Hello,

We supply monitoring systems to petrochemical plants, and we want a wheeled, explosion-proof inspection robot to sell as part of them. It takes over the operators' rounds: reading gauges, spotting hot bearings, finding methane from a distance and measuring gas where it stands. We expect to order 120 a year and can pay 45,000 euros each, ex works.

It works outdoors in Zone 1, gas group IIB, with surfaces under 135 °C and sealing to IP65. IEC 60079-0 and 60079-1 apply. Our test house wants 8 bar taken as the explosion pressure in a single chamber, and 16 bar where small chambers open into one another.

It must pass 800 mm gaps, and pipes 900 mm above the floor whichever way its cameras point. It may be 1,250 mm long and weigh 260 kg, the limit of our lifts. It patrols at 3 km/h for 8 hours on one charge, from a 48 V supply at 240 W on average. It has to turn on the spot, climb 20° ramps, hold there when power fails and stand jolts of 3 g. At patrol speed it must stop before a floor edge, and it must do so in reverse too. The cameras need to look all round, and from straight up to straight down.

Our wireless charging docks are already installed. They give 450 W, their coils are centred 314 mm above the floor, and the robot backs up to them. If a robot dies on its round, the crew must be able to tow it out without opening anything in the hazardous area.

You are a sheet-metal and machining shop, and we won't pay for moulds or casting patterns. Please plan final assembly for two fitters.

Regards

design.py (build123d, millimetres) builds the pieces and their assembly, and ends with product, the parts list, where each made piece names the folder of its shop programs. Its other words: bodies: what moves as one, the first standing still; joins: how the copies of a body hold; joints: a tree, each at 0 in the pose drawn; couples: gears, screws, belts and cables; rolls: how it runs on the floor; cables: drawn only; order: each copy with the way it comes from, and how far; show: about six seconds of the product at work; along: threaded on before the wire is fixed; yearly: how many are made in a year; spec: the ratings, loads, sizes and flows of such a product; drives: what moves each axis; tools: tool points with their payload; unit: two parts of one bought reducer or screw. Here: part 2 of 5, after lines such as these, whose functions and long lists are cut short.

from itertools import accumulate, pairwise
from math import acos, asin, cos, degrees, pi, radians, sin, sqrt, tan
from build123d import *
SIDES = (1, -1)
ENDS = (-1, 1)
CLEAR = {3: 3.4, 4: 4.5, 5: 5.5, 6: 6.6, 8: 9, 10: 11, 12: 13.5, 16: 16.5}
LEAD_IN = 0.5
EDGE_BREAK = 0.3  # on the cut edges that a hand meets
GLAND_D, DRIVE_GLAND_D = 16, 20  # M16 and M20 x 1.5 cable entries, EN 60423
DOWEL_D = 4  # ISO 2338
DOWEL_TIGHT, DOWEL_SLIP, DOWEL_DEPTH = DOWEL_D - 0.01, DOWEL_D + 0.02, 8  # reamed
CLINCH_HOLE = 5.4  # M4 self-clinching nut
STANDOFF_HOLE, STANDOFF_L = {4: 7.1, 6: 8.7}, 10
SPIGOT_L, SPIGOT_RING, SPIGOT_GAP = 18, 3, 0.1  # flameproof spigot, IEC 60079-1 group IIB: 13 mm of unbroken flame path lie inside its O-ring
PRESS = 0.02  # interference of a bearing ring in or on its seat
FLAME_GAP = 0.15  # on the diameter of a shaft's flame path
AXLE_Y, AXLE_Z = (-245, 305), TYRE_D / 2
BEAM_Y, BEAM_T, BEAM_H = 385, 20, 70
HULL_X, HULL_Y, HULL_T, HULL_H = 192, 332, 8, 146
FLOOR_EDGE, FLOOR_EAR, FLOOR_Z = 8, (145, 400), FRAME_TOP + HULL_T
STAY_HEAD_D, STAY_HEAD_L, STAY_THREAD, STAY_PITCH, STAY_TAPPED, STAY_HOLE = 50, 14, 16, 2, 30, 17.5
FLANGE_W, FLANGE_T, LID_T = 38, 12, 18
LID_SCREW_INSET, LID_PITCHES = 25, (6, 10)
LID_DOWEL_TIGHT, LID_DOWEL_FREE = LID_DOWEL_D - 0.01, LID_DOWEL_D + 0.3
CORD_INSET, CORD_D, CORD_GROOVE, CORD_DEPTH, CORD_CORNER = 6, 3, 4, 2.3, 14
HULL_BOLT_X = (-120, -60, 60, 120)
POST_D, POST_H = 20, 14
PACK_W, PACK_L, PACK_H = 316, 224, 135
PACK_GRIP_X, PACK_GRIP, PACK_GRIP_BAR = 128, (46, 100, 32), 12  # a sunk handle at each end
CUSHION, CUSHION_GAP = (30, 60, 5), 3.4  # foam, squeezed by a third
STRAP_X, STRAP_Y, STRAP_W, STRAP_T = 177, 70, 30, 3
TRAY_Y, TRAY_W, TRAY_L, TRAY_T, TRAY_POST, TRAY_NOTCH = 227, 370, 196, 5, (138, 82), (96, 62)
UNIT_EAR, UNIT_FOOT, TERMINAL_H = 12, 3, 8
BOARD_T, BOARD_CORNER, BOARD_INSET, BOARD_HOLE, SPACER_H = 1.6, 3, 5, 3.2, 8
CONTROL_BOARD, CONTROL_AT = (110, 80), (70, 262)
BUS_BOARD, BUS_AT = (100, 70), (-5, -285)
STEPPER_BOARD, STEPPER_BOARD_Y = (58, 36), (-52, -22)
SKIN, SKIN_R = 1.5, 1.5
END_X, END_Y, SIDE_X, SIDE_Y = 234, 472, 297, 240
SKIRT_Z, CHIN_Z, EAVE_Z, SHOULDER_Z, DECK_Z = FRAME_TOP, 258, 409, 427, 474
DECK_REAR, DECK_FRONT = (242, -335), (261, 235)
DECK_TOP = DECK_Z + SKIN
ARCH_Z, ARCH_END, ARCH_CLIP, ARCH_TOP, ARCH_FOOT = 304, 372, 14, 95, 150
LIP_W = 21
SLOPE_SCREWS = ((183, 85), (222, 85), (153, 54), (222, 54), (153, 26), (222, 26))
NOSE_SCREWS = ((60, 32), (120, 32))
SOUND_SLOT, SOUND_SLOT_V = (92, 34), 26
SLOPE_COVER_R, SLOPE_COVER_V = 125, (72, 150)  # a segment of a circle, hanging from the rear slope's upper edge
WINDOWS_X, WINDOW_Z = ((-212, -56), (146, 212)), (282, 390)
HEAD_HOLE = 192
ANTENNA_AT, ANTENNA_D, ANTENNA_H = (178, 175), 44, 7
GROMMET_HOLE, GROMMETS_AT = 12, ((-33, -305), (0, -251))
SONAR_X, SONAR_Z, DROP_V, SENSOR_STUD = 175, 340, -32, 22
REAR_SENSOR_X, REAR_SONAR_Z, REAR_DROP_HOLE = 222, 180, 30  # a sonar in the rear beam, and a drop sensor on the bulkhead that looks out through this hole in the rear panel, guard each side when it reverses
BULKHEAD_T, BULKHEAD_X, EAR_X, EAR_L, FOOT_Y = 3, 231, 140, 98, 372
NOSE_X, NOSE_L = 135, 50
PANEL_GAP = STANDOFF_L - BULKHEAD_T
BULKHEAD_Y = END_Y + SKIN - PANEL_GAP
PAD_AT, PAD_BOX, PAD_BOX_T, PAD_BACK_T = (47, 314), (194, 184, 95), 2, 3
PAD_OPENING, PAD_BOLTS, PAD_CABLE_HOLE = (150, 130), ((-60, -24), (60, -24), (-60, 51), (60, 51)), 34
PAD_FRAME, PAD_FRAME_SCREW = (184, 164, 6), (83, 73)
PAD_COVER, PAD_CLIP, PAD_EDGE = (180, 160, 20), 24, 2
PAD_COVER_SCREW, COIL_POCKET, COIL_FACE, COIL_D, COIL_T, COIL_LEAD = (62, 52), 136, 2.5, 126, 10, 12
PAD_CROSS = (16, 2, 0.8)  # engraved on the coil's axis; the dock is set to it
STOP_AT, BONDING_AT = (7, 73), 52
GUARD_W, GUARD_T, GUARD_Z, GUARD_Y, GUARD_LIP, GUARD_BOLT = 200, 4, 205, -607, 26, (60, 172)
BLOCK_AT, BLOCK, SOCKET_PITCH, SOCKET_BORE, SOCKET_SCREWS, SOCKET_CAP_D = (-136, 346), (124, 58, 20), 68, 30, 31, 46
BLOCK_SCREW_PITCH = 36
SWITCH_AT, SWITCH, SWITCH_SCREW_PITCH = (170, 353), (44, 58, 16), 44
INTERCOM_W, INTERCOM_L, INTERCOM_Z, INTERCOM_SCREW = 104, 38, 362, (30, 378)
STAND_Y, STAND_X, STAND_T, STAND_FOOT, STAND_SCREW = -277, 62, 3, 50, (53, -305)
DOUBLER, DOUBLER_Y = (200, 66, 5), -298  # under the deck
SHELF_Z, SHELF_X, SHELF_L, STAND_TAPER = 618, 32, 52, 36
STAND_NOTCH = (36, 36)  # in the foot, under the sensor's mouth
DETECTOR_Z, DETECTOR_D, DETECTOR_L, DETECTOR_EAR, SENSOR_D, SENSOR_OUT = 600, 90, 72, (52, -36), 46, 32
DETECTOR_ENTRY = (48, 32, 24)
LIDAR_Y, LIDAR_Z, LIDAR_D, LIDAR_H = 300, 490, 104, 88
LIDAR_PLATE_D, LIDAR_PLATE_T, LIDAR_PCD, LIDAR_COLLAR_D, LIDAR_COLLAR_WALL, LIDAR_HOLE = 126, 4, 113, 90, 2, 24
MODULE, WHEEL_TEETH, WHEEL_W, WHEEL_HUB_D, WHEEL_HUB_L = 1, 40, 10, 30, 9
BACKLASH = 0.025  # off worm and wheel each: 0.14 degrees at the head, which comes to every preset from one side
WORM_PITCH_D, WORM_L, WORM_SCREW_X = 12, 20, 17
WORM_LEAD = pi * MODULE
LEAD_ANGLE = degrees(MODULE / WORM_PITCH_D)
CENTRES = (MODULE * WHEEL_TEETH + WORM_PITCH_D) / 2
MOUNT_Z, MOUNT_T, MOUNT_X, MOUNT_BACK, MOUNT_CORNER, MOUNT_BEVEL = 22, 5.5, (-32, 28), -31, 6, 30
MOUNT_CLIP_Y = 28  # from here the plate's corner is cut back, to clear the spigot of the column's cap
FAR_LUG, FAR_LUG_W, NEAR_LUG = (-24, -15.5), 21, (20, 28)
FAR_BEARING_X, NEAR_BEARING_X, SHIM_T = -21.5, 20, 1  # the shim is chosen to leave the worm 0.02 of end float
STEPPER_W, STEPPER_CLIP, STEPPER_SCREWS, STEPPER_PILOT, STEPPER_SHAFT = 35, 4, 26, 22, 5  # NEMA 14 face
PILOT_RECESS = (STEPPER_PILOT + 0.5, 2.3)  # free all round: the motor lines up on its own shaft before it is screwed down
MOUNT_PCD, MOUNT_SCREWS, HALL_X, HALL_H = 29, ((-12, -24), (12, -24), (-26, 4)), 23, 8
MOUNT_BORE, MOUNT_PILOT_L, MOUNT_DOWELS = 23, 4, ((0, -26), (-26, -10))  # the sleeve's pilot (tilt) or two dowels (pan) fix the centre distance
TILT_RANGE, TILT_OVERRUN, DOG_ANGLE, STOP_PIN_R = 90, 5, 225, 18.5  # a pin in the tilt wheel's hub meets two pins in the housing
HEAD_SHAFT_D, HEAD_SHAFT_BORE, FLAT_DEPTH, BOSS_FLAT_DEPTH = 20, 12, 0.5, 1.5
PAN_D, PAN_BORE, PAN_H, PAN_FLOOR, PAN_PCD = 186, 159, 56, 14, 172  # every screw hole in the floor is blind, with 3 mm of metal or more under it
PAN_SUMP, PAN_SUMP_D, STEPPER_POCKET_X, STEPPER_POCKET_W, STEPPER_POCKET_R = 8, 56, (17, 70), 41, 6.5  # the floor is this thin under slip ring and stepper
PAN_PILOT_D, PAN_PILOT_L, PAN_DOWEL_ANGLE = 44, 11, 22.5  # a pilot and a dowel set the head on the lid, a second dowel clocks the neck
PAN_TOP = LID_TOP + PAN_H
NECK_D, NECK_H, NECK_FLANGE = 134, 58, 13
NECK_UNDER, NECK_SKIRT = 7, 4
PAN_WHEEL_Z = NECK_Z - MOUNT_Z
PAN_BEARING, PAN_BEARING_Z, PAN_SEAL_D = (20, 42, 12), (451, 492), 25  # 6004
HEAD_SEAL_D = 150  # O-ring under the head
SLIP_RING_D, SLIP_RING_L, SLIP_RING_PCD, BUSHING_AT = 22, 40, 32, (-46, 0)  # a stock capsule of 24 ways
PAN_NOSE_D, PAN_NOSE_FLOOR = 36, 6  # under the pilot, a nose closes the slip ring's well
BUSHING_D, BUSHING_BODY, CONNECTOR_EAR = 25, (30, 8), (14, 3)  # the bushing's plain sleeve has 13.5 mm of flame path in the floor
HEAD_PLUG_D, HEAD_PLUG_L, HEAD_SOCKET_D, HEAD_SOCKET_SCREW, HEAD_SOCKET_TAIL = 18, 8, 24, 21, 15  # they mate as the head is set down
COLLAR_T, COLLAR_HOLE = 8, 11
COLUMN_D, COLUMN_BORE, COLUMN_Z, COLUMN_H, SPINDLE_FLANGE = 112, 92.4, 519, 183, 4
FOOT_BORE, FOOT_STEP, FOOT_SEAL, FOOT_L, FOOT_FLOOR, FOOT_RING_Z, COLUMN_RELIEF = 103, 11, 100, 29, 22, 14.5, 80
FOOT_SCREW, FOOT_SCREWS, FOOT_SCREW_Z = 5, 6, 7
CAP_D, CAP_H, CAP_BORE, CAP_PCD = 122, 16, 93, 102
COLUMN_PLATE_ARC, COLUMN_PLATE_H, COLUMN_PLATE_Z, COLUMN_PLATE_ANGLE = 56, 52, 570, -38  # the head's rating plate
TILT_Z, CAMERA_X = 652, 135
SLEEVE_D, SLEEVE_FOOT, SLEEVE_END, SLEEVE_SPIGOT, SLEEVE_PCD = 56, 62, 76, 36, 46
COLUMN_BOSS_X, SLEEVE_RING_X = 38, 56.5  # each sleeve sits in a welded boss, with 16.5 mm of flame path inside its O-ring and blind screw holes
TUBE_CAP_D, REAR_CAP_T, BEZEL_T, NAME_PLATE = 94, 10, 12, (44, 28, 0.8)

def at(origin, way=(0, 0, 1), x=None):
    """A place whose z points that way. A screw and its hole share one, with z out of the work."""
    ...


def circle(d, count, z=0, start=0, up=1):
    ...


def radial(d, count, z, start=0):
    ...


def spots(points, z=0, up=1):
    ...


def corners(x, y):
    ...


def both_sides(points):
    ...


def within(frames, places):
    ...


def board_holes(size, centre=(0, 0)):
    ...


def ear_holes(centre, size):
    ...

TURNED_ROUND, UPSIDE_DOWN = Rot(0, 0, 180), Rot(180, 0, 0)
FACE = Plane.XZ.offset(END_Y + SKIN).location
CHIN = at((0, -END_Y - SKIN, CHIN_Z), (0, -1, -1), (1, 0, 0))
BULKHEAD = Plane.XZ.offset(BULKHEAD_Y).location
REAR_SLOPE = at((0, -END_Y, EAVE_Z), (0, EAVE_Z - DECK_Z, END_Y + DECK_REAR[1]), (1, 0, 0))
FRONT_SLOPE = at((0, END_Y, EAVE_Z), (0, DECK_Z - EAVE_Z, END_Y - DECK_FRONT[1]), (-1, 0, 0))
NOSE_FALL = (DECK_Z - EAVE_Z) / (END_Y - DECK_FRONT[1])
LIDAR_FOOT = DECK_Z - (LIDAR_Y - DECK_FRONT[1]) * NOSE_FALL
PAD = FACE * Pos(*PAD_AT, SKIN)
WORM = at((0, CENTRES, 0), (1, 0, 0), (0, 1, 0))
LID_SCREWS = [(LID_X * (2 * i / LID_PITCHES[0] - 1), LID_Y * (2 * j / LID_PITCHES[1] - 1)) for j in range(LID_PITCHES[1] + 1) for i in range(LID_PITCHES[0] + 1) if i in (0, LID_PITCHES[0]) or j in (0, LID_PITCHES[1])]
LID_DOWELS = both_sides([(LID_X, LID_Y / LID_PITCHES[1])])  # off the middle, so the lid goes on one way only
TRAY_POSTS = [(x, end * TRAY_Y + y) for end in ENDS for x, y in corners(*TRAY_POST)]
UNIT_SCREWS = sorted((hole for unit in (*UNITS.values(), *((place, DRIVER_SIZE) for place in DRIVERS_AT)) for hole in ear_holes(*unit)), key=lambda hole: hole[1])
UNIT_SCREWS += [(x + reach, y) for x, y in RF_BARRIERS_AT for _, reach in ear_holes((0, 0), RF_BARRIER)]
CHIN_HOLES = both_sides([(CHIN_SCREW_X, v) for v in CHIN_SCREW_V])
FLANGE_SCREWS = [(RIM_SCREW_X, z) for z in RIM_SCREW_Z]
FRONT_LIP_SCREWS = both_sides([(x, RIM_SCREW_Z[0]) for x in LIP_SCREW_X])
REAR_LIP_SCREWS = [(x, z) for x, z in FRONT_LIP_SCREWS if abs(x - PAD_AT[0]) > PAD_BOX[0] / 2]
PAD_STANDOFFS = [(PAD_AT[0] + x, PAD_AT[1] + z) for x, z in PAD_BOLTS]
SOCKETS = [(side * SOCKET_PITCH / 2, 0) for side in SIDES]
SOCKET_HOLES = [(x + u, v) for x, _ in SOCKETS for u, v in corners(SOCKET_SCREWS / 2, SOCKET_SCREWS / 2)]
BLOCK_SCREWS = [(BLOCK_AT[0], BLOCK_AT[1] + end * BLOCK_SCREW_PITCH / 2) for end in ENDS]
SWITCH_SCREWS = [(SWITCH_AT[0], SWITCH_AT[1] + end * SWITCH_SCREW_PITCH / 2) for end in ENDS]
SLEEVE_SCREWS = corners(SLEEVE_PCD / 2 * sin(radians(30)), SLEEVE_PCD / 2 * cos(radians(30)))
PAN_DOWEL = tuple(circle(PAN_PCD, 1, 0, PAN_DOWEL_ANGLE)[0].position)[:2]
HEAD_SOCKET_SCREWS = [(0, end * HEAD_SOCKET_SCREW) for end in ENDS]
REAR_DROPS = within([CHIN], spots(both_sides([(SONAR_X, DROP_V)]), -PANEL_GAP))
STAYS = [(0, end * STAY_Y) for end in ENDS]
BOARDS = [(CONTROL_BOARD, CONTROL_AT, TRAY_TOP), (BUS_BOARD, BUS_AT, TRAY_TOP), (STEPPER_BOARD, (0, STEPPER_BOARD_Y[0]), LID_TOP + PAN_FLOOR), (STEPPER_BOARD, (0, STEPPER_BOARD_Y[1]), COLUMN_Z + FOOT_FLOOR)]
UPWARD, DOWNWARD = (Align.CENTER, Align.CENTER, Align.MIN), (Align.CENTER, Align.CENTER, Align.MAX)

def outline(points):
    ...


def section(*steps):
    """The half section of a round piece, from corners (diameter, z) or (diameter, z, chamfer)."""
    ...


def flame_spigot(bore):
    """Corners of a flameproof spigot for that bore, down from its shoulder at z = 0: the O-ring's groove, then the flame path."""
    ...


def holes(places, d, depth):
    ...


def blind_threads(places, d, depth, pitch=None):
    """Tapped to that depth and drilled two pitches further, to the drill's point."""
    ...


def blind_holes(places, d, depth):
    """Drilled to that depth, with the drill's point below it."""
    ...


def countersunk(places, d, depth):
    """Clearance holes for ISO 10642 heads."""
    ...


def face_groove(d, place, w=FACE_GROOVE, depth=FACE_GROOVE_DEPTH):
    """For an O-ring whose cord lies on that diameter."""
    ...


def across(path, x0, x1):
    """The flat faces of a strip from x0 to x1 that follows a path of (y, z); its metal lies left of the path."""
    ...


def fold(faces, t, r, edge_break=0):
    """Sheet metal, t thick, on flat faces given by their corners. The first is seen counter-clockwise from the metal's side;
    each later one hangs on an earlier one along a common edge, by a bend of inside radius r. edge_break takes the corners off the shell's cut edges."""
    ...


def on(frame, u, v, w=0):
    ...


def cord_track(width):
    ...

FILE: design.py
def make_hull_lid():
    with BuildPart() as lid:
        with BuildSketch():
            RectangleRounded(2 * (HULL_X + FLANGE_W), 2 * (HULL_Y + FLANGE_W), FLANGE_W - LID_SCREW_INSET)
        extrude(amount=LID_T)
        face_groove(HEAD_SEAL_D, Pos(0, 0, LID_T))
        holes(spots(LID_SCREWS, LID_T), CLEAR[8], LID_T)
        holes(spots(LID_DOWELS, LID_T), LID_DOWEL_FREE, LID_T)
        holes(spots(STAYS, LID_T), STAY_HOLE, LID_T)
        holes(spots([(0, 0)], LID_T), PAN_PILOT_D + 0.05, LID_T)
        blind_holes(spots([PAN_DOWEL], LID_T), DOWEL_TIGHT, DOWEL_DEPTH + 1)
        holes(spots([BUSHING_AT], LID_T), HEAD_SOCKET_D + 0.5, LID_T)
        blind_threads(within([Pos(*BUSHING_AT)], spots(HEAD_SOCKET_SCREWS, up=-1)), 4, 9)
        blind_threads(circle(PAN_PCD, 4, LID_T, 45), 6, 12)
    return lid.part


def make_lid_seal():
    with BuildPart() as seal:
        extrude(cord_track(CORD_D), CORD_D, dir=(0, 0, 1))
        fillet(seal.edges(), CORD_D / 2 - 0.1)
    return seal.part


def make_post():
    with BuildPart() as post:
        Cylinder(POST_D / 2, POST_H, align=UPWARD)
        holes(spots([(0, 0)], POST_H), 5, POST_H)
    return post.part


def make_pack_strap():
    leg, top, toe, foot = PACK_W / 2 + CUSHION_GAP, PACK_H + CUSHION_GAP, STRAP_X + 10, POST_H
    with BuildPart() as strap:
        fold(across([(-toe, foot), (-leg, foot), (-leg, top), (leg, top), (leg, foot), (toe, foot)], -STRAP_W / 2, STRAP_W / 2), STRAP_T, STRAP_T)
        holes(spots([(0, side * STRAP_X) for side in SIDES], foot + STRAP_T), CLEAR[5], STRAP_T)
    return strap.part


def make_cushion():
    with BuildPart() as cushion:
        Box(*CUSHION, align=UPWARD)
    return cushion.part


def make_tray(end, board, board_at):
    own = lambda points: spots([(x, y - end * TRAY_Y) for x, y in points if y * end > 0], TRAY_T)
    with BuildPart() as tray:
        with BuildSketch() as plan:
            Rectangle(TRAY_W, TRAY_L)
            with Locations((0, end * (TRAY_NOTCH[1] - TRAY_L) / 2)):
                Rectangle(*TRAY_NOTCH, mode=Mode.SUBTRACT)
            fillet(plan.vertices(), 6)
        extrude(amount=TRAY_T)
        holes(own(TRAY_POSTS), CLEAR[5], TRAY_T)
        holes(own(UNIT_SCREWS), 4, TRAY_T)
        holes(own(board_holes(board, board_at)), 3, TRAY_T)
    return tray.part


def make_power_tray():
    return make_tray(-1, BUS_BOARD, BUS_AT)


def make_control_tray():
    return make_tray(1, CONTROL_BOARD, CONTROL_AT)


def make_board(size):
    with BuildPart() as board:
        with BuildSketch():
            RectangleRounded(*size, BOARD_CORNER)
        extrude(amount=BOARD_T)
        holes(spots(board_holes(size), BOARD_T), BOARD_HOLE, BOARD_T)
    return board.part


def make_control_board():
    return make_board(CONTROL_BOARD)


def make_bus_board():
    return make_board(BUS_BOARD)


def make_stepper_board():
    return make_board(STEPPER_BOARD)


def make_unit(w, l, h):
    """A cased unit on two ears, with its plug-in terminal strip on top and ribs down both sides."""
    with BuildPart() as unit:
        Box(w, l + 2 * UNIT_EAR, UNIT_FOOT, align=UPWARD)
        Box(w, l, h, align=UPWARD)
        with Locations((0, 0, h)):
            Box(w - 12, l - 12, TERMINAL_H, align=UPWARD)
        with Locations((0, 0, 8)), GridLocations(w, 10, 2, l // 10 - 1):
            Box(4, 4, h - 14, align=UPWARD, mode=Mode.SUBTRACT)
        holes(spots(ear_holes((0, 0), (w, l)), UNIT_FOOT), CLEAR[4], UNIT_FOOT)
    return unit.part


def make_pack():
    with BuildPart() as pack:
        Box(PACK_W, PACK_L, PACK_H, align=UPWARD)
        fillet(pack.edges().filter_by(Axis.Z), 6)
        with Locations((-PACK_W / 4, 12 - PACK_L / 2, PACK_H)):
            Box(90, 20, 15, align=UPWARD)
        with Locations(*spots(both_sides([(PACK_GRIP_X, 0)]), PACK_H)):
            Box(*PACK_GRIP, align=DOWNWARD, mode=Mode.SUBTRACT)
            with Locations((0, 0, -PACK_GRIP_BAR / 2 - 0.5)):
                Cylinder(PACK_GRIP_BAR / 2, PACK_GRIP[1], rotation=(90, 0, 0))
    return pack.part


# ---------------------------------------------------------------- shell

DECK_CORNER = {-1: Vector(*DECK_REAR, DECK_Z), 1: Vector(*DECK_FRONT, DECK_Z)}
EAVE_CORNER = {end: Vector(END_X, end * END_Y, EAVE_Z) for end in ENDS}
SHOULDER_CORNER = {-1: Vector(SIDE_X, -SIDE_Y, SHOULDER_Z)}
SHOULDER_PLANE = Plane(outline([DECK_CORNER[-1], SHOULDER_CORNER[-1], DECK_CORNER[1]]))
SHOULDER_CORNER[1] = SHOULDER_PLANE.intersect(Axis((SIDE_X, SIDE_Y, 0), (0, 0, 1)))


def break_windows(part, frame, edge_break):
    """Breaks the outer edges of the openings, other than round holes, in the skin that lies on that frame."""
    if edge_break:
        plane = Plane(frame).offset(SKIN)
        skin = next(face for face in part.faces().filter_by(plane) if plane.contains(face.center(), 1e-4))
        chamfer([edge for wire in skin.inner_wires() if len(wire.edges()) > 2 for edge in wire.edges()], edge_break)


def make_deck(edge_break=EDGE_BREAK):
    pair = lambda p: [(p.X, p.Y, p.Z), (-p.X, p.Y, p.Z)]
    faces = [pair(DECK_CORNER[-1])[::-1] + pair(DECK_CORNER[1])]
    for end in ENDS:
        lip, (right, left) = pair(Vector(END_X - LIP_W - 2, end * END_Y, EAVE_Z)), pair(EAVE_CORNER[end])
        faces += [[right, *lip, left, *pair(DECK_CORNER[end])[::-1]], lip + [(x, y, z - LIP_W) for x, y, z in lip[::-1]]]
    with BuildPart() as deck:
        fold(faces, SKIN, SKIN_R, edge_break)
        holes(spots([(0, 0)], DECK_TOP), HEAD_HOLE, SKIN)
        holes(spots(both_sides([ANTENNA_AT]), DECK_TOP), CLEAR[16], SKIN)
        holes(spots(GROMMETS_AT, DECK_TOP), GROMMET_HOLE, SKIN)
        holes(spots(both_sides([STAND_SCREW]), DECK_TOP), CLEAR[4], SKIN)
        holes(within([FACE], spots(REAR_LIP_SCREWS)) + within([TURNED_ROUND * FACE], spots(FRONT_LIP_SCREWS)), CLINCH_HOLE, SKIN)
        holes(within([REAR_SLOPE], spots(both_sides(SLOPE_SCREWS), SKIN)) + within([FRONT_SLOPE], spots(both_sides(NOSE_SCREWS), SKIN)), CLEAR[4], SKIN)
        holes([at(Vector(0, LIDAR_Y, LIDAR_FOOT) + Plane(FRONT_SLOPE).z_dir * SKIN, Plane(FRONT_SLOPE).z_dir)], LIDAR_HOLE, SKIN)
        with BuildSketch(REAR_SLOPE), Locations((0, SOUND_SLOT_V)):
            RectangleRounded(*SOUND_SLOT, 12)
        extrude(amount=SKIN, mode=Mode.SUBTRACT)
        break_windows(deck, REAR_SLOPE, edge_break)
        for slope in (REAR_SLOPE, FRONT_SLOPE) if edge_break else ():  # the eaves beside each lip
            eave = SKIN_R * tan(asin(Plane(slope).z_dir.Z) / 2)
            with Locations(*within([slope], spots(both_sides([(END_X - LIP_W / 2, eave)]), SKIN))):
                Box(LIP_W + 4, sqrt(2) * edge_break, sqrt(2) * edge_break, rotation=(45, 0, 0), mode=Mode.SUBTRACT)
    return deck.part


def make_slope_cover(edge_break=EDGE_BREAK):
    """Its straight edge lies on y = 0."""
    low, high = SLOPE_COVER_V
    with BuildPart() as cover:
        with BuildSketch() as plan:
            with Locations((0, SLOPE_COVER_R + low - high)):
                Circle(SLOPE_COVER_R)
            Rectangle(2 * SLOPE_COVER_R, SLOPE_COVER_R, align=(Align.CENTER, Align.MAX), mode=Mode.INTERSECT)
            fillet(plan.vertices(), 2)
        extrude(amount=SKIN)
        if edge_break:
            chamfer(cover.edges().group_by(Axis.Z)[-1], edge_break)
    return cover.part


def make_deck_doubler():
    """Spreads the load of the detector's stand."""
    w, l, t = DOUBLER
    with BuildPart() as doubler:
        with BuildSketch(), Locations((0, DOUBLER_Y)):
            RectangleRounded(w, l, 8)
        extrude(amount=t)
        holes(spots(both_sides([STAND_SCREW]), t), 4, t)
        holes(spots(GROMMETS_AT[:1], t), GROMMET_HOLE, t)
    return doubler.part


def make_right_shoulder(edge_break=EDGE_BREAK):
    with BuildPart() as shoulder:
        fold([[DECK_CORNER[-1], SHOULDER_CORNER[-1], SHOULDER_CORNER[1], DECK_CORNER[1]], *([DECK_CORNER[end], SHOULDER_CORNER[end], EAVE_CORNER[end]] for end in ENDS)], SKIN, SKIN_R, edge_break)
    return shoulder.part


def make_right_side(edge_break=EDGE_BREAK):
    def skew(end, y, z):
        return SIDE_X + (END_X - SIDE_X) * (y - SIDE_Y) / (END_Y - SIDE_Y), end * y, z

    rear, front = AXLE_Y
    arches = [(-SIDE_Y, ARCH_Z), (rear + ARCH_TOP, ARCH_Z), (rear + ARCH_FOOT, SKIRT_Z), (front - ARCH_FOOT, SKIRT_Z), (front - ARCH_TOP, ARCH_Z), (SIDE_Y, ARCH_Z)]
    faces = [[*((SIDE_X, y, z) for y, z in arches), SHOULDER_CORNER[1], SHOULDER_CORNER[-1]]]
    for end in ENDS:
        root = [skew(end, END_Y, z) for z in (EAVE_Z - 1, CHIN_Z + 4)]
        skirt = [(END_Y, CHIN_Z), (END_Y + SKIRT_Z - CHIN_Z, SKIRT_Z), (ARCH_END, SKIRT_Z), (ARCH_END - ARCH_CLIP, ARCH_Z - ARCH_CLIP), (ARCH_END - 2 * ARCH_CLIP, ARCH_Z), (SIDE_Y, ARCH_Z)]
        faces += [[SHOULDER_CORNER[end], EAVE_CORNER[end], *root, *(skew(end, y, z) for y, z in skirt)], root + [(x - LIP_W, y, z) for x, y, z in root[::-1]]]
    with BuildPart() as side:
        fold(faces, SKIN, SKIN_R, edge_break)
        holes([at((x, end * (END_Y + SKIN), z), (0, end, 0)) for end in ENDS for x, z in FLANGE_SCREWS], CLINCH_HOLE, SKIN)
    return side.part


def mirrored(part):
    with BuildPart() as other:
        add(mirror(part, Plane.YZ, mode=Mode.PRIVATE))
    return other.part


def make_left_shoulder(edge_break=EDGE_BREAK):
    return mirrored(make_right_shoulder(edge_break))


def make_left_side(edge_break=EDGE_BREAK):
    return mirrored(make_right_side(edge_break))


def end_panel(lip_screws, edge_break):
    x, y, drop = END_X + SKIN, -END_Y - SKIN, CHIN_Z - SKIRT_Z
    flare = x + drop * (SIDE_X - END_X) / (END_Y - SIDE_Y)
    fold([[(-x, y, CHIN_Z), (x, y, CHIN_Z), (x, y, EAVE_Z), (-x, y, EAVE_Z)], [(-x, y, CHIN_Z), (x, y, CHIN_Z), (flare, y + drop, SKIRT_Z), (-flare, y + drop, SKIRT_Z)]], SKIN, SKIN_R, edge_break)
    holes(within([FACE], spots(both_sides(FLANGE_SCREWS) + lip_screws, SKIN)), CLEAR[4], SKIN)


def make_rear_panel(edge_break=EDGE_BREAK):
    with BuildPart() as panel:
        end_panel(REAR_LIP_SCREWS, edge_break)
        holes(within([CHIN], spots(CHIN_HOLES, SKIN)), CLEAR[4], SKIN)
        holes(lift(REAR_DROPS, PANEL_GAP + SKIN), REAR_DROP_HOLE, SKIN)
        holes(within([FACE], spots(PAD_STANDOFFS, SKIN)), CLEAR[6], SKIN)
        holes([PAD], PAD_CABLE_HOLE, SKIN)
        with BuildSketch(FACE):
            for x0, x1 in WINDOWS_X:
                with Locations((x0, WINDOW_Z[0])):
                    RectangleRounded(x1 - x0, WINDOW_Z[1] - WINDOW_Z[0], 4, align=Align.MIN)
        extrude(amount=SKIN, mode=Mode.SUBTRACT)
        break_windows(panel, FACE, edge_break)
    return panel.part


SONARS = within([FACE], spots(both_sides([(SONAR_X, SONAR_Z)]), SKIN)) + within([CHIN], spots(both_sides([(SONAR_X, DROP_V)]), SKIN))


def make_front_panel(edge_break=EDGE_BREAK):
    """Drawn as the rear one, and turned round"""
    with BuildPart() as panel:
        end_panel(FRONT_LIP_SCREWS, edge_break)
        holes(SONARS, CLEAR[16], SKIN)
    return panel.part


def shell_support(x, slope, ears, length, screws):
    """Stands on the hull's bolts, rises behind an end panel and carries the shell's slope on its ears."""
    knee = CHIN_Z + PANEL_GAP * tan(radians(22.5))
    root = (END_Y - BULKHEAD_Y) / Plane(slope).y_dir.Y
    upright = [(x, -BULKHEAD_Y, knee), (-x, -BULKHEAD_Y, knee), *(on(slope, u, root) for ear in ears for u in ear)]
    foot = across([(-BULKHEAD_Y, knee), (knee - FLOOR_Z - BULKHEAD_Y, FLOOR_Z), (-FOOT_Y, FLOOR_Z)], -x, x)
    fold([upright, *foot, *([on(slope, a, root), on(slope, b, root), on(slope, b, length), on(slope, a, length)] for a, b in ears)], BULKHEAD_T, BULKHEAD_T)
    holes(spots([(u, -BEAM_Y) for u in HULL_BOLT_X], FLOOR_Z + BULKHEAD_T), CLEAR[8], BULKHEAD_T)
    holes(within([slope], spots(both_sides(screws))), CLINCH_HOLE, BULKHEAD_T)


def make_bulkhead():
    with BuildPart() as bulkhead:
        shell_support(BULKHEAD_X, REAR_SLOPE, ((-BULKHEAD_X, -EAR_X), (EAR_X, BULKHEAD_X)), EAR_L, SLOPE_SCREWS)
        holes(within([CHIN], spots(CHIN_HOLES, -PANEL_GAP)), STANDOFF_HOLE[4], BULKHEAD_T)
        holes(REAR_DROPS, CLEAR[16], BULKHEAD_T)
        for points, d in ((PAD_STANDOFFS, STANDOFF_HOLE[6]), ([PAD_AT], PAD_CABLE_HOLE), ([(BLOCK_AT[0] + x, BLOCK_AT[1]) for x, _ in SOCKETS], SOCKET_BORE),
                          (BLOCK_SCREWS, CLEAR[5]), ([SWITCH_AT], 23), (SWITCH_SCREWS + both_sides([INTERCOM_SCREW]), CLEAR[4])):
            holes(within([BULKHEAD], spots(points)), d, BULKHEAD_T)
    return bulkhead.part


def make_nose_bracket():
    """Drawn as the bulkhead, and turned round"""
    with BuildPart() as bracket:
        shell_support(NOSE_X, TURNED_ROUND * FRONT_SLOPE, ((-NOSE_X, NOSE_X),), NOSE_L, NOSE_SCREWS)
        with BuildSketch(BULKHEAD), Locations((0, SONAR_Z - 4)):
            RectangleRounded(190, 90, 15)
        extrude(amount=-BULKHEAD_T, mode=Mode.SUBTRACT)
    return bracket.part


LIDAR_COLLAR_L = LIDAR_Z - LIDAR_PLATE_T - LIDAR_FOOT - SKIN * sqrt(1 + NOSE_FALL**2)


def make_lidar_collar():
    with BuildPart() as collar:
        with BuildSketch():
            Circle(LIDAR_COLLAR_D / 2)
            Circle(LIDAR_COLLAR_D / 2 - LIDAR_COLLAR_WALL, mode=Mode.SUBTRACT)
        extrude(amount=-2 * LIDAR_COLLAR_L)
        split(bisect_by=Plane((0, 0, -LIDAR_COLLAR_L), z_dir=(0, NOSE_FALL, 1)))
    return collar.part


def make_lidar_plate():
    with BuildPart() as plate:
        Cylinder(LIDAR_PLATE_D / 2, LIDAR_PLATE_T, align=DOWNWARD)
        holes([Pos()], LIDAR_HOLE, LIDAR_PLATE_T)
        holes(circle(LIDAR_PCD, 4, 0, 45), 4, LIDAR_PLATE_T)
    return plate.part


def make_lidar():
    with BuildPart() as lidar:
        revolve(section((0, 0), (LIDAR_PLATE_D - 2, 0), (LIDAR_PLATE_D - 2, 5, 1), (LIDAR_D, 5), (LIDAR_D, 26), (LIDAR_D - 4, 27), (LIDAR_D - 6, LIDAR_H - 18), (LIDAR_D - 2, LIDAR_H - 17), (LIDAR_D - 2, LIDAR_H, 5), (0, LIDAR_H)), Axis.Z)
        holes(circle(LIDAR_PCD, 4, 5, 45), CLEAR[4], 5)
    return lidar.part


def make_detector_stand():
    top, face = SHELF_Z - STAND_T, STAND_Y - STAND_T
    upright = [(-STAND_X, STAND_Y, DECK_TOP), (STAND_X, STAND_Y, DECK_TOP), (STAND_X, STAND_Y, top - STAND_TAPER), (SHELF_X, STAND_Y, top - 14), (SHELF_X, STAND_Y, top),
               (-SHELF_X, STAND_Y, top), (-SHELF_X, STAND_Y, top - 14), (-STAND_X, STAND_Y, top - STAND_TAPER)]
    with BuildPart() as stand:
        fold([upright, *across([(STAND_Y, DECK_TOP), (STAND_Y - STAND_FOOT, DECK_TOP)], -STAND_X, STAND_X), *across([(STAND_Y, top), (STAND_Y + SHELF_L, top)], -SHELF_X, SHELF_X)], STAND_T, STAND_T)
        holes(spots(both_sides([STAND_SCREW]), DECK_TOP + STAND_T), CLEAR[4], STAND_T)
        holes(spots(GROMMETS_AT[:1], DECK_TOP + STAND_T), GROMMET_HOLE + 8, STAND_T)
        holes(spots(GROMMETS_AT[1:], SHELF_Z), CLEAR[16], STAND_T)
        with BuildSketch(Plane.XY.offset(DECK_TOP)), Locations((0, STAND_Y - STAND_FOOT)):
            RectangleRounded(STAND_NOTCH[0], 2 * STAND_NOTCH[1], 12)
        extrude(amount=STAND_T, mode=Mode.SUBTRACT)
        holes([at((x, face, DETECTOR_Z + z), (0, -1, 0)) for x, z in both_sides([DETECTOR_EAR])], CLINCH_HOLE, STAND_T)
    return stand.part


def display_window(less=0):
    with BuildSketch() as window:
        Circle(29 - less)
        Rectangle(60, 46 - 2 * less, mode=Mode.INTERSECT)
    return window.sketch


def make_detector():
    """Its back lies at z = 0, and y is up."""
    reach, rise, out = DETECTOR_ENTRY
    with BuildPart() as detector:
        with BuildSketch():
            RectangleRounded(DETECTOR_D - 6, DETECTOR_D - 2, 26)
        extrude(amount=46)
        revolve(section((0, 46), (DETECTOR_D - 8, 46), (DETECTOR_D - 8, 48), (DETECTOR_D, 48, 1), (DETECTOR_D, DETECTOR_L, 5), (0, DETECTOR_L)), Axis.Z)
        with BuildSketch():
            with Locations((0, DETECTOR_EAR[1])):
                SlotCenterToCenter(2 * DETECTOR_EAR[0], 20)
        extrude(amount=7)
        with Locations(at((0, rise, out), (1, 0, 0))):
            Cylinder(13, 2 * reach)
        with Locations(at((0, 0, out), (0, 1, 0))):
            Cylinder(10, 62, align=UPWARD)
        with Locations(at((0, 0, SENSOR_OUT), (0, -1, 0))):
            Cylinder(13, 54, align=UPWARD)
        extrude(Pos(0, 0, DETECTOR_L) * display_window(), 8, dir=(0, 0, -1), mode=Mode.SUBTRACT)
        holes([at((side * reach, rise, out), (side, 0, 0)) for side in SIDES], GLAND_D, 12)
        holes(spots(both_sides([DETECTOR_EAR]), 7), CLEAR[4], 7)
    return detector.part


def make_detector_display():
    with BuildPart() as display:
        extrude(display_window(0.2), 3, dir=(0, 0, 1))
    return display.part


def make_detector_sensor():
    """Hangs from its 3/4 inch pipe thread at z = 0. Its splash guard breathes, and takes test gas, through holes all round."""
    with BuildPart() as sensor:
        revolve(section((0, 0), (21, 0), (21, -12), (SENSOR_D, -12, 4), (SENSOR_D, -44), (SENSOR_D - 3, -45), (SENSOR_D, -46), (SENSOR_D, -64, 2), (30, -64), (30, -48), (0, -48)), Axis.Z)
        holes(radial(SENSOR_D, 8, -54), 5, SENSOR_D / 4)
    return sensor.part


def make_intercom():
    """Speaker and microphone behind the slot of the rear slope."""
    back, under = BULKHEAD_T - BULKHEAD_Y, REAR_SLOPE * Pos(0, 0, -0.5)
    with BuildPart() as intercom:
        with Locations((0, back, INTERCOM_Z)):
            Box(INTERCOM_W, INTERCOM_L, 80, align=(Align.CENTER, Align.MIN, Align.MIN))
        split(bisect_by=Plane(under), keep=Keep.BOTTOM)
        with Locations(under * Pos(0, SOUND_SLOT_V)), GridLocations(8, 0, 9, 1):
            Box(3, 18, 2, align=DOWNWARD, mode=Mode.SUBTRACT)
        holes([at((x, back, z), (0, -1, 0)) for x, z in both_sides([INTERCOM_SCREW])], 4, 9)
    return intercom.part

# ---------------------------------------------------------------- charging pad and sockets; z points to the rear

def make_pad_box():
    x, y, z = PAD_BOX[0] / 2 - PAD_BOX_T, PAD_BOX[1] / 2 - PAD_BOX_T, PAD_BOX[2] - PAD_BOX_T
    rim = [(-x, -y), (x, -y), (x, y), (-x, y)]

    def wall(p, q):
        """Ends 0.3 short of each corner, for the weld."""
        gap = (Vector(q) - Vector(p)).normalized() * 0.3
        return [(*p, z), (*q, z), Vector(*q, z - 1) - gap, Vector(q) - gap, Vector(p) + gap, Vector(*p, z - 1) + gap]

    with BuildPart() as box:
        fold([[(*p, z) for p in rim], *(wall(p, q) for p, q in pairwise(rim + rim[:1]))], PAD_BOX_T, PAD_BOX_T)
        with BuildSketch(Plane.XY.offset(z)):
            RectangleRounded(*PAD_OPENING, 8)
        extrude(amount=PAD_BOX_T, mode=Mode.SUBTRACT)
        holes(spots(corners(*PAD_FRAME_SCREW), PAD_BOX[2]) + [BONDING], CLINCH_HOLE, PAD_BOX_T)
        holes([STOP], CLEAR[16], PAD_BOX_T)
    return box.part


STOP = at((PAD_BOX[0] / 2, *STOP_AT), (1, 0, 0))
BONDING = at((0, PAD_BOX[1] / 2, BONDING_AT), (0, 1, 0))  # the screw that takes an earth lead while it is charged by hand


def make_pad_back():
    with BuildPart() as back:
        with BuildSketch():
            RectangleRounded(PAD_BOX[0] - 2 * PAD_BOX_T, PAD_BOX[1] - 2 * PAD_BOX_T, 2)
        extrude(amount=PAD_BACK_T)
        holes(spots(PAD_BOLTS, PAD_BACK_T), CLEAR[6], PAD_BACK_T)
        holes(spots([(0, 0)], PAD_BACK_T), PAD_CABLE_HOLE, PAD_BACK_T)
    return back.part


def make_pad_frame():
    w, h, t = PAD_FRAME
    with BuildPart() as frame:
        with BuildSketch():
            RectangleRounded(w, h, 6)
        extrude(amount=t)
        holes(spots(corners(*PAD_FRAME_SCREW) + corners(*PAD_COVER_SCREW), t), CLEAR[4], t)
        holes(spots([(0, 0)], t), COIL_LEAD + 0.5, t)
    return frame.part


def make_pad_cover():
    w, h, t = PAD_COVER
    with BuildPart() as cover:
        with BuildSketch() as plan:
            Rectangle(w, h)
            chamfer(plan.vertices(), PAD_CLIP)
            fillet(plan.vertices(), 8)
        extrude(amount=t)
        chamfer(cover.faces().sort_by(Axis.Z)[-1].edges(), PAD_EDGE)
        holes(spots([(0, 0)], up=-1), COIL_POCKET, t - COIL_FACE)
        blind_threads(spots(corners(*PAD_COVER_SCREW), up=-1), 4, 11)
        with BuildSketch(Plane.XY.offset(t)):
            for angle in (0, 90):
                SlotOverall(*PAD_CROSS[:2], rotation=angle)
        extrude(amount=-PAD_CROSS[2], mode=Mode.SUBTRACT)
    return cover.part


COIL_Z = PAD_COVER[2] - COIL_FACE - COIL_T


def make_coil():
    with BuildPart() as coil:
        revolve(section((0, 0), (COIL_LEAD, 0), (COIL_LEAD, COIL_Z), (COIL_D, COIL_Z), (COIL_D, COIL_Z + COIL_T), (0, COIL_Z + COIL_T)), Axis.Z)
    return coil.part


def make_potting():
    with BuildPart() as resin:
        revolve(section((COIL_LEAD, 0), (COIL_POCKET, 0), (COIL_POCKET, COIL_Z + COIL_T), (COIL_D, COIL_Z + COIL_T), (COIL_D, COIL_Z), (COIL_LEAD, COIL_Z)), Axis.Z)
    return resin.part


def make_socket_block():
    w, h, t = BLOCK
    with BuildPart() as block:
        with BuildSketch():
            RectangleRounded(w, h, 4)
        extrude(amount=t)
        holes(spots(SOCKETS, t), SOCKET_BORE, t)
        blind_threads(spots(SOCKET_HOLES, t), 3, 8)
        holes(spots([(0, end * BLOCK_SCREW_PITCH / 2) for end in ENDS], t), 5, t)
    return block.part


def make_socket():
    with BuildPart() as socket:
        with BuildSketch():
            RectangleRounded(SOCKET_SCREWS + 8, SOCKET_SCREWS + 8, 4)
        extrude(amount=3)
        revolve(section((0, -24), (SOCKET_BORE - 1, -24, 1), (SOCKET_BORE - 1, 0), (36, 0), (36, 26, 1), (28, 26), (28, 12), (0, 12)), Axis.Z)
        holes(spots(corners(SOCKET_SCREWS / 2, SOCKET_SCREWS / 2), 3), CLEAR[3], 3)
    return socket.part


def make_socket_cap():
    with BuildPart() as cap:
        revolve(section((36, 12), (SOCKET_CAP_D, 12, 1), (SOCKET_CAP_D, 33, 2), (34, 33), (32, 31), (8, 31), (8, 34, 1), (0, 34), (0, 26), (36, 26)), Axis.Z)
        with Locations((0, 0, 16)), PolarLocations(SOCKET_CAP_D / 2 + 0.6, 18):
            Cylinder(1.5, 12, align=UPWARD, mode=Mode.SUBTRACT)
    return cap.part


def make_isolator():
    w, h, t = SWITCH
    with BuildPart() as isolator:
        with BuildSketch():
            RectangleRounded(w, h, 5)
        extrude(amount=t)
        chamfer(isolator.faces().sort_by(Axis.Z)[-1].edges(), 1)
        Cylinder(11, 22, align=DOWNWARD)
        holes(spots([(0, end * SWITCH_SCREW_PITCH / 2) for end in ENDS], up=-1), 4, 9)
    return isolator.part


def make_isolator_knob():
    with BuildPart() as knob:
        revolve(section((0, 0), (28, 0), (28, 12, 2), (0, 12)), Axis.Z)
        with BuildSketch(Plane.XY.offset(10)):
            SlotOverall(24, 8, rotation=90)
        extrude(amount=12)
    return knob.part


def make_panel_unit(d, h, edge, behind):
    """The head of a unit that an M16 x 1.5 nut holds in a panel at z = 0."""
    with BuildPart() as unit:
        revolve(section((0, -behind), (GLAND_D, -behind, 1), (GLAND_D, 0), (d, 0), (d, h, edge), (0, h)), Axis.Z)
    return unit.part


def make_dome(d, h, r):
    with BuildPart() as dome:
        Cylinder(d / 2, h, align=UPWARD)
        fillet(dome.edges().sort_by(Axis.Z)[-1], r)
    return dome.part


def make_earthing_strap():
    """Conductive rubber, from its bolt to the floor"""
    with BuildPart() as strap:
        with BuildSketch(), Locations((0, 14)):
            RectangleRounded(28, GUARD_BOLT[1] + 14, 5, align=(Align.CENTER, Align.MAX))
        extrude(amount=4)
        holes(spots([(0, 0)], 4), CLEAR[8], 4)
    return strap.part


# ---------------------------------------------------------------- worm drive

STEPPER_HOLES = corners(STEPPER_SCREWS / 2, STEPPER_SCREWS / 2)
HUB_MIDDLE, HUB_SCREW_Z = (WHEEL_W + WHEEL_HUB_L) / 2, WHEEL_W / 2 + 3  # a straight key reaches the set screw under the neck's spigot
STOP_PIN_SWING = TILT_RANGE + TILT_OVERRUN + degrees(asin(DOWEL_D / STOP_PIN_R))
STOP_PINS = [circle(2 * STOP_PIN_R, 1, MOUNT_Z, DOG_ANGLE + way * STOP_PIN_SWING)[0] for way in SIDES]
DOG = radial(WHEEL_HUB_D, 1, HUB_MIDDLE, DOG_ANGLE)[0]
MAGNET_SEAT = radial(WHEEL_HUB_D, 1, HUB_MIDDLE, TILT_RANGE)[0]  # it meets the home switch at the lower end of the tilt, so the search has one direction
MOUNT_CLIP = ((MOUNT_X[0], MOUNT_CLIP_Y), (FAR_LUG[0], CENTRES + STEPPER_W / 2), (MOUNT_X[0], CENTRES + STEPPER_W / 2))


def make_worm_housing():
    under, half = MOUNT_Z - MOUNT_T, STEPPER_W / 2
    with BuildPart() as housing:
        with BuildSketch(Plane.XY.offset(under)) as plan:
            with Locations((MOUNT_X[0], MOUNT_BACK)):
                Rectangle(MOUNT_X[1] - MOUNT_X[0], CENTRES + half - MOUNT_BACK, align=Align.MIN)
            fillet(plan.vertices().group_by(Axis.Y)[0], MOUNT_CORNER)
            Polygon(*MOUNT_CLIP, align=None, mode=Mode.SUBTRACT)
        extrude(amount=MOUNT_T)
        with Locations((FAR_LUG[0], CENTRES, -FAR_LUG_W / 2)):
            Box(FAR_LUG[1] - FAR_LUG[0], FAR_LUG_W, FAR_LUG_W / 2 + under, align=(Align.MIN, Align.CENTER, Align.MIN))
        with BuildSketch(Plane.YZ.offset(NEAR_LUG[0])):
            Polygon((CENTRES - half, -half), (CENTRES + half - STEPPER_CLIP, -half), (CENTRES + half, STEPPER_CLIP - half), (CENTRES + half, MOUNT_Z), (CENTRES - half, MOUNT_Z), align=None)
        extrude(amount=NEAR_LUG[1] - NEAR_LUG[0])
        split(bisect_by=Plane((0, CENTRES + half, half - STEPPER_CLIP), z_dir=(0, 1, tan(radians(MOUNT_BEVEL)))), keep=Keep.BOTTOM)  # clears the column's bore
        near, far = WORM * Pos(0, 0, NEAR_LUG[1]), WORM * Pos(0, 0, FAR_LUG[1])
        holes([near], 19 - PRESS / 2, NEAR_LUG[1] - NEAR_LUG[0])  # bearing 6800
        holes([near], *PILOT_RECESS)
        holes(within([near], spots(STEPPER_HOLES)), CLEAR[3], NEAR_LUG[1] - NEAR_LUG[0])
        holes([far], 16 - PRESS / 2, FAR_LUG[1] - FAR_BEARING_X)  # bearing 688
        holes([far], 13, FAR_LUG[1] - FAR_LUG[0])
        holes(spots([(0, 0)], MOUNT_Z), MOUNT_BORE, MOUNT_T)
        holes(spots(MOUNT_DOWELS, MOUNT_Z), DOWEL_SLIP, MOUNT_T)
        holes(STOP_PINS, DOWEL_TIGHT, MOUNT_T)
        holes(circle(MOUNT_PCD, 4, MOUNT_Z, 45), CLEAR[3], MOUNT_T)
        holes(spots(MOUNT_SCREWS, MOUNT_Z), CLEAR[4], MOUNT_T)
        holes(spots([(HALL_X, 0)], MOUNT_Z), 3, MOUNT_T)
    return housing.part


WORM_ROOT, WORM_TIP = WORM_PITCH_D - 2.5 * MODULE, WORM_PITCH_D + 2 * MODULE
WORM_NECK = WORM_ROOT - 0.2
WORM_BEVEL = (WORM_TIP - WORM_NECK) / 2  # blunts the ends of the thread
WORM_GAP = WORM_LEAD / 2 + BACKLASH - 2.5 * MODULE * tan(radians(20))


def make_worm():
    """One start, right hand, its flanks hardened; it runs in a stiff PTFE grease. A bearing carries each end, and the stepper's shaft enters the upper one."""
    end, half, near, tail, seat = NEAR_BEARING_X + 5, WORM_L / 2, WORM_NECK, 8 + PRESS / 4, 10 + PRESS / 4
    with BuildPart() as worm:
        revolve(section((0, FAR_BEARING_X), (tail, FAR_BEARING_X, 0.3), (tail, FAR_BEARING_X + 5), (near, FAR_BEARING_X + 5), (near, -half), (WORM_TIP, WORM_BEVEL - half), (WORM_TIP, half - WORM_BEVEL), (near, half), (near, half + 4),
                        (12.8, half + 4), (12.8, NEAR_BEARING_X), (seat, NEAR_BEARING_X), (seat, end, 0.3), (STEPPER_SHAFT, end), (STEPPER_SHAFT, 10), (0, 10 - 0.18 * STEPPER_SHAFT)), Axis.Z)
        r0, r1 = WORM_ROOT / 2, WORM_TIP / 2 + 0.1
        wide = WORM_GAP / 2 + (r1 - r0) * tan(radians(20))
        groove = Solid.sweep(outline([(r0, 0, -WORM_GAP / 2), (r1, 0, -wide), (r1, 0, wide), (r0, 0, WORM_GAP / 2)]), Wire([Edge.make_helix(WORM_LEAD, WORM_LEAD, r0)]), is_frenet=True)
        for turn in range(-4, 4):
            add(Pos(0, 0, turn * WORM_LEAD) * TURNED_ROUND * groove, mode=Mode.SUBTRACT)
        holes([at((7, 0, WORM_SCREW_X), (1, 0, 0))], 3, 7)
    return worm.part


def gear_outline(teeth):
    pitch = MODULE * teeth / 2
    base, root, tip = pitch * cos(radians(20)), pitch - 1.25 * MODULE, pitch + MODULE
    involute = lambda r: tan(angle := acos(min(1, base / r))) - angle
    half = lambda r: (pi * MODULE / 2 - BACKLASH) / (2 * pitch) + involute(pitch) - involute(r)
    edges, polar = [], lambda r, a: Vector(r * cos(a), r * sin(a))
    for k in range(teeth):
        up, down = ([polar(r, 2 * pi * k / teeth + way * half(r)) for r in (root, pitch, tip)] for way in (-1, 1))
        edges += [Edge.make_three_point_arc(*up), Edge.make_line(up[-1], down[-1]), Edge.make_three_point_arc(*down[::-1]), Edge.make_line(down[0], polar(root, 2 * pi * (k + 1) / teeth - half(root)))]
    return Face(Wire(edges))


def make_worm_wheel():
    # The teeth are hobbed straight across, and are run in with the worm until they bear in a throat
    twist = degrees(WHEEL_W * tan(radians(LEAD_ANGLE)) / (MODULE * WHEEL_TEETH / 2))
    top = WHEEL_W / 2 + WHEEL_HUB_L
    with BuildPart() as wheel:
        add(Solid.extrude_linear_with_rotation(Pos(0, 0, -WHEEL_W / 2) * Rot(0, 0, -twist / 2) * gear_outline(WHEEL_TEETH), (0, 0, 0), (0, 0, WHEEL_W), twist))
        revolve(section((0, 0), (WHEEL_HUB_D, 0), (WHEEL_HUB_D, top, LEAD_IN), (0, top)), Axis.Z)
        revolve(section((0, top), (HEAD_SHAFT_D + 1, top), (HEAD_SHAFT_D + 0.02, top - LEAD_IN), (HEAD_SHAFT_D + 0.02, -WHEEL_W / 2 + LEAD_IN), (HEAD_SHAFT_D + 1, -WHEEL_W / 2), (0, -WHEEL_W / 2)), Axis.Z, mode=Mode.SUBTRACT)
        holes([at((-WHEEL_HUB_D / 2, 0, HUB_SCREW_Z), (-1, 0, 0))], 5, 7)
        holes([DOG], DOWEL_TIGHT, 7)
        blind_holes([MAGNET_SEAT], 4.1, 2.2)
    return wheel.part


def make_stepper(length):
    """Its face lies at z = 0, its shaft points to -z; an encoder sits on its tail."""
    with BuildPart() as case:
        with BuildSketch() as plan:
            Rectangle(STEPPER_W, STEPPER_W)
            chamfer(plan.vertices(), STEPPER_CLIP)
        extrude(amount=length)
        revolve(section((8, 0), (8, -2), (STEPPER_PILOT, -2, 0.3), (STEPPER_PILOT, 0)), Axis.Z)
        with Locations((0, 0, length)):
            Cylinder(13, 8, align=UPWARD)
        revolve(section((0, 0), (5.1, 0), (5.1, 6), (18.4, 6), (18.4, length - 6), (5.1, length - 6), (5.1, length + 4), (0, length + 4)), Axis.Z, mode=Mode.SUBTRACT)
        holes(spots(STEPPER_HOLES, up=-1), 3, 5)
    return case.part


def make_stepper_shaft(length):
    with BuildPart() as shaft:
        revolve(section((0, -17), (STEPPER_SHAFT, -17, 0.3), (STEPPER_SHAFT, 6.1), (18, 6.1), (18, length - 6.1), (STEPPER_SHAFT, length - 6.1), (STEPPER_SHAFT, length + 3), (0, length + 3)), Axis.Z)
        with Locations((STEPPER_SHAFT / 2 - FLAT_DEPTH, 0, -17)):
            Box(1, 5, 13, align=(Align.MIN, Align.CENTER, Align.MIN), mode=Mode.SUBTRACT)
    return shaft.part


def make_hall_switch():
    with BuildPart() as switch:
        with Locations((-0.5, 0, 0)):
            Box(11, 10, HALL_H, align=DOWNWARD)
        holes([Pos()], CLEAR[3], HALL_H)
    return switch.part


# ---------------------------------------------------------------- pan base and column

HEAD_BOLT_SEAT, NECK_SCREW_SEAT = 7.5, 6  # metal under the heads in the neck's flange
SLIP_RING_WELL = PAN_SUMP + SPACER_H - SLIP_RING_L - 1
SLIP_RING_DRUM_END = 4 - SLIP_RING_L


def stepper_pocket():
    with BuildSketch() as pocket:
        with Locations((STEPPER_POCKET_X[0], CENTRES)):
            Rectangle(STEPPER_POCKET_X[1] - STEPPER_POCKET_X[0], STEPPER_POCKET_W, align=(Align.MIN, Align.CENTER))
        Circle(PAN_BORE / 2 - 1.5, mode=Mode.INTERSECT)
        fillet(pocket.vertices(), STEPPER_POCKET_R)
    return pocket.sketch


def make_pan_housing():
    """Its floor closes the head as a flameproof case of its own: the slip ring stands in a blind well, and all leads pass the potted bushing."""
    well, nose = SLIP_RING_D + 1, SLIP_RING_WELL - PAN_NOSE_FLOOR
    with BuildPart() as housing:
        revolve(section((0, nose), (PAN_NOSE_D, nose, 1), (PAN_NOSE_D, -PAN_PILOT_L),
                        (PAN_PILOT_D, -PAN_PILOT_L, 1), (PAN_PILOT_D, 0), (PAN_D, 0, LEAD_IN), (PAN_D, PAN_H, LEAD_IN), (PAN_BORE, PAN_H, 1), (PAN_BORE, PAN_FLOOR, 1),
                        (PAN_SUMP_D, PAN_FLOOR, LEAD_IN), (PAN_SUMP_D, PAN_SUMP), (well, PAN_SUMP, LEAD_IN), (well, SLIP_RING_WELL), (0, SLIP_RING_WELL)), Axis.Z)
        extrude(Pos(0, 0, PAN_SUMP) * stepper_pocket(), PAN_FLOOR - PAN_SUMP, dir=(0, 0, 1), mode=Mode.SUBTRACT)
        holes(circle(PAN_PCD, 4, PAN_H, 45), CLEAR[6], PAN_H)
        blind_threads(circle(PAN_PCD, 4, PAN_H), 5, 12)
        blind_threads(circle(SLIP_RING_PCD, 3, PAN_SUMP) + spots(board_holes(*BOARDS[2][:2]), PAN_FLOOR), 3, 7)
        holes(spots([BUSHING_AT], PAN_FLOOR), BUSHING_D, PAN_FLOOR)
        blind_threads(within([Pos(*BUSHING_AT)], spots(HEAD_SOCKET_SCREWS, PAN_FLOOR)), 4, 8.5)
        blind_holes(spots([PAN_DOWEL], up=-1), DOWEL_SLIP, DOWEL_DEPTH + 2)
        blind_holes(spots([PAN_DOWEL], PAN_H), DOWEL_TIGHT, DOWEL_DEPTH + 1)
    return housing.part


def make_pan_neck():
    """Its shoulder lies at z = 0."""
    seat, width = PAN_BEARING[1] - PRESS, PAN_BEARING[2]
    low, high, skirt = PAN_BEARING_Z[0] + width - PAN_TOP, PAN_BEARING_Z[1] - PAN_TOP, PAN_BORE - 2 * NECK_SKIRT
    with BuildPart() as neck:
        revolve(section(*flame_spigot(PAN_BORE)[::-1], (PAN_D, 0, LEAD_IN), (PAN_D, NECK_FLANGE, LEAD_IN), (NECK_D, NECK_FLANGE),
                        (NECK_D, NECK_H, 9), (seat, NECK_H, LEAD_IN), (seat, high), (34, high), (34, high - 1), (HEAD_SHAFT_D + FLAME_GAP, high - 1), (HEAD_SHAFT_D + FLAME_GAP, low + 1), (34, low + 1), (34, low), (seat, low),
                        (seat, -NECK_UNDER, LEAD_IN), (skirt, -NECK_UNDER), (skirt, -SPIGOT_L, LEAD_IN)), Axis.Z)
        for start, d, head, metal in ((45, 6, 10.5, HEAD_BOLT_SEAT), (0, 5, 9.5, NECK_SCREW_SEAT)):
            holes(circle(PAN_PCD, 4, NECK_FLANGE, start), CLEAR[d], NECK_FLANGE)
            holes(circle(PAN_PCD, 4, NECK_FLANGE, start), head, NECK_FLANGE - metal)
        blind_threads(spots(MOUNT_SCREWS, -NECK_UNDER, -1), 4, 9)
        blind_holes(spots(MOUNT_DOWELS, -NECK_UNDER, -1), DOWEL_TIGHT, DOWEL_DEPTH + 1)
        holes(spots([PAN_DOWEL], NECK_FLANGE), DOWEL_SLIP, NECK_FLANGE)
    return neck.part


def make_deck_collar():
    """A rubber ring, stretched onto the neck and squeezed into the deck; the head's bolts are reached through four plugged holes."""
    with BuildPart() as collar:
        with BuildSketch():
            Circle(HEAD_HOLE / 2 + 0.4)
            Circle(NECK_D / 2 - 0.6, mode=Mode.SUBTRACT)
        extrude(amount=COLLAR_T)
        holes(circle(PAN_PCD, 4, COLLAR_T, 45), COLLAR_HOLE, COLLAR_T)
    return collar.part


def make_collar_plug():
    with BuildPart() as stopper:
        revolve(section((0, -6), (COLLAR_HOLE + 0.5, -6, 1), (COLLAR_HOLE + 0.5, 0), (COLLAR_HOLE + 3, 0), (COLLAR_HOLE + 3, 1, 0.5), (0, 1)), Axis.Z)
    return stopper.part


CLIP_GROOVE, CLIP_T = 19, 1.2  # circlip DIN 471 for a 20 mm shaft


def shaft_flat(z, depth=FLAT_DEPTH):
    with Locations((depth - HEAD_SHAFT_D / 2, 0, z)):
        Box(2 * depth, HEAD_SHAFT_D, 8, align=(Align.MAX, Align.CENTER, Align.CENTER), mode=Mode.SUBTRACT)


def make_pan_spindle():
    """Hollow; its disc closes the column at z = 0."""
    foot, clip, shoulder = PAN_WHEEL_Z - 6 - COLUMN_Z, PAN_BEARING_Z[0] - COLUMN_Z, PAN_BEARING_Z[1] + PAN_BEARING[2] - COLUMN_Z
    step, spigot, groove, recess = FOOT_BORE - 0.1, FOOT_SEAL - 0.1, FOOT_SEAL - 3, FOOT_SEAL - 8
    with BuildPart() as spindle:
        revolve(section((HEAD_SHAFT_BORE, foot), (HEAD_SHAFT_D, foot, LEAD_IN), (HEAD_SHAFT_D, clip - CLIP_T - 0.1), (CLIP_GROOVE, clip - CLIP_T - 0.1), (CLIP_GROOVE, clip), (HEAD_SHAFT_D, clip), (HEAD_SHAFT_D, shoulder),
                        (PAN_SEAL_D, shoulder, LEAD_IN), (PAN_SEAL_D, -SPINDLE_FLANGE), (COLUMN_D, -SPINDLE_FLANGE, LEAD_IN), (COLUMN_D, 0), (step, 0), (step, FOOT_STEP, LEAD_IN), (spigot, FOOT_STEP), (spigot, FOOT_RING_Z - 1.5),
                        (groove, FOOT_RING_Z - 1.5), (groove, FOOT_RING_Z + 1.5), (spigot, FOOT_RING_Z + 1.5), (spigot, FOOT_L, LEAD_IN), (recess, FOOT_L, LEAD_IN), (recess, FOOT_FLOOR),
                        (HEAD_SHAFT_BORE, FOOT_FLOOR, 1)), Axis.Z)
        shaft_flat(PAN_WHEEL_Z + HUB_SCREW_Z - COLUMN_Z)
        blind_threads(spots(board_holes(*BOARDS[3][:2]), FOOT_FLOOR), 3, 7)
        blind_threads(radial(step, FOOT_SCREWS, FOOT_SCREW_Z), FOOT_SCREW, 9.5)
    return spindle.part


def make_column():
    step, seat = FOOT_STEP + 0.3, COLUMN_H - SPIGOT_L - 1
    with BuildPart() as column:
        revolve(section((COLUMN_D, COLUMN_H, LEAD_IN), (COLUMN_D, 0, LEAD_IN), (FOOT_BORE, 0, LEAD_IN), (FOOT_BORE, step), (FOOT_SEAL, step, 0.8), (FOOT_SEAL, COLUMN_RELIEF), (COLUMN_BORE, COLUMN_RELIEF + 5),
                        (COLUMN_BORE, seat), (CAP_BORE, seat), (CAP_BORE, COLUMN_H, 1)), Axis.Z)
        holes(radial(COLUMN_D, 2, TILT_Z - COLUMN_Z), SLEEVE_D + 0.1, COLUMN_D / 4)
        blind_threads(circle(CAP_PCD, 6, COLUMN_H, 30), 4, 9)
        countersunk(radial(COLUMN_D, FOOT_SCREWS, FOOT_SCREW_Z), FOOT_SCREW, 6)
    return column.part


def make_column_plate():
    """Its middle faces +y."""
    with BuildPart() as plate:
        with BuildSketch(Plane.XZ), Locations((COLUMN_D / 2, 0)):
            Rectangle(NAME_PLATE[2], COLUMN_PLATE_H, align=Align.MIN)
        add(Rot(0, 0, 90 - COLUMN_PLATE_ARC / 2) * revolve(axis=Axis.Z, revolution_arc=COLUMN_PLATE_ARC, mode=Mode.PRIVATE))
    return plate.part


def make_column_boss():
    """Welded into the column, then faced, bored and tapped in line with its fellow; its z is the tilt axis."""
    with BuildPart() as boss:
        revolve(section((SLEEVE_SPIGOT, COLUMN_BOSS_X), (SLEEVE_D, COLUMN_BOSS_X, LEAD_IN), (SLEEVE_D, SLEEVE_FOOT), (SLEEVE_SPIGOT, SLEEVE_FOOT, 1)), Axis.Z)
        blind_threads(spots(SLEEVE_SCREWS, SLEEVE_FOOT), 4, 10)
    return boss.part


CAP_SCREW_SEAT = CAP_H - 3


def make_column_cap():
    with BuildPart() as cap:
        revolve(section((0, CAP_H), (CAP_D, CAP_H, 1.5), (CAP_D, 0, LEAD_IN), *flame_spigot(CAP_BORE), (82, -SPIGOT_L, LEAD_IN), (82, 9), (0, 9)), Axis.Z)
        holes(circle(CAP_PCD, 6, CAP_H, 30), CLEAR[4], CAP_H)
        holes(circle(CAP_PCD, 6, CAP_H, 30), 8, CAP_H - CAP_SCREW_SEAT)
        holes(circle(CAP_PCD, 2, CAP_H), 4, CAP_H)  # two set screws close these threads, and jack the cap off when driven in
    return cap.part


def make_slip_ring():
    """Its flange lies on z = 0; the stator's leads leave at its side."""
    with BuildPart() as stator:
        revolve(section((0, -SLIP_RING_L), (SLIP_RING_D, -SLIP_RING_L, 1), (SLIP_RING_D, 0), (40, 0), (40, 3), (8.1, 3), (8.1, -2), (14.4, -2), (14.4, SLIP_RING_DRUM_END), (0, SLIP_RING_DRUM_END)), Axis.Z)
        holes(circle(SLIP_RING_PCD, 3, 3), CLEAR[3], 3)
    return stator.part
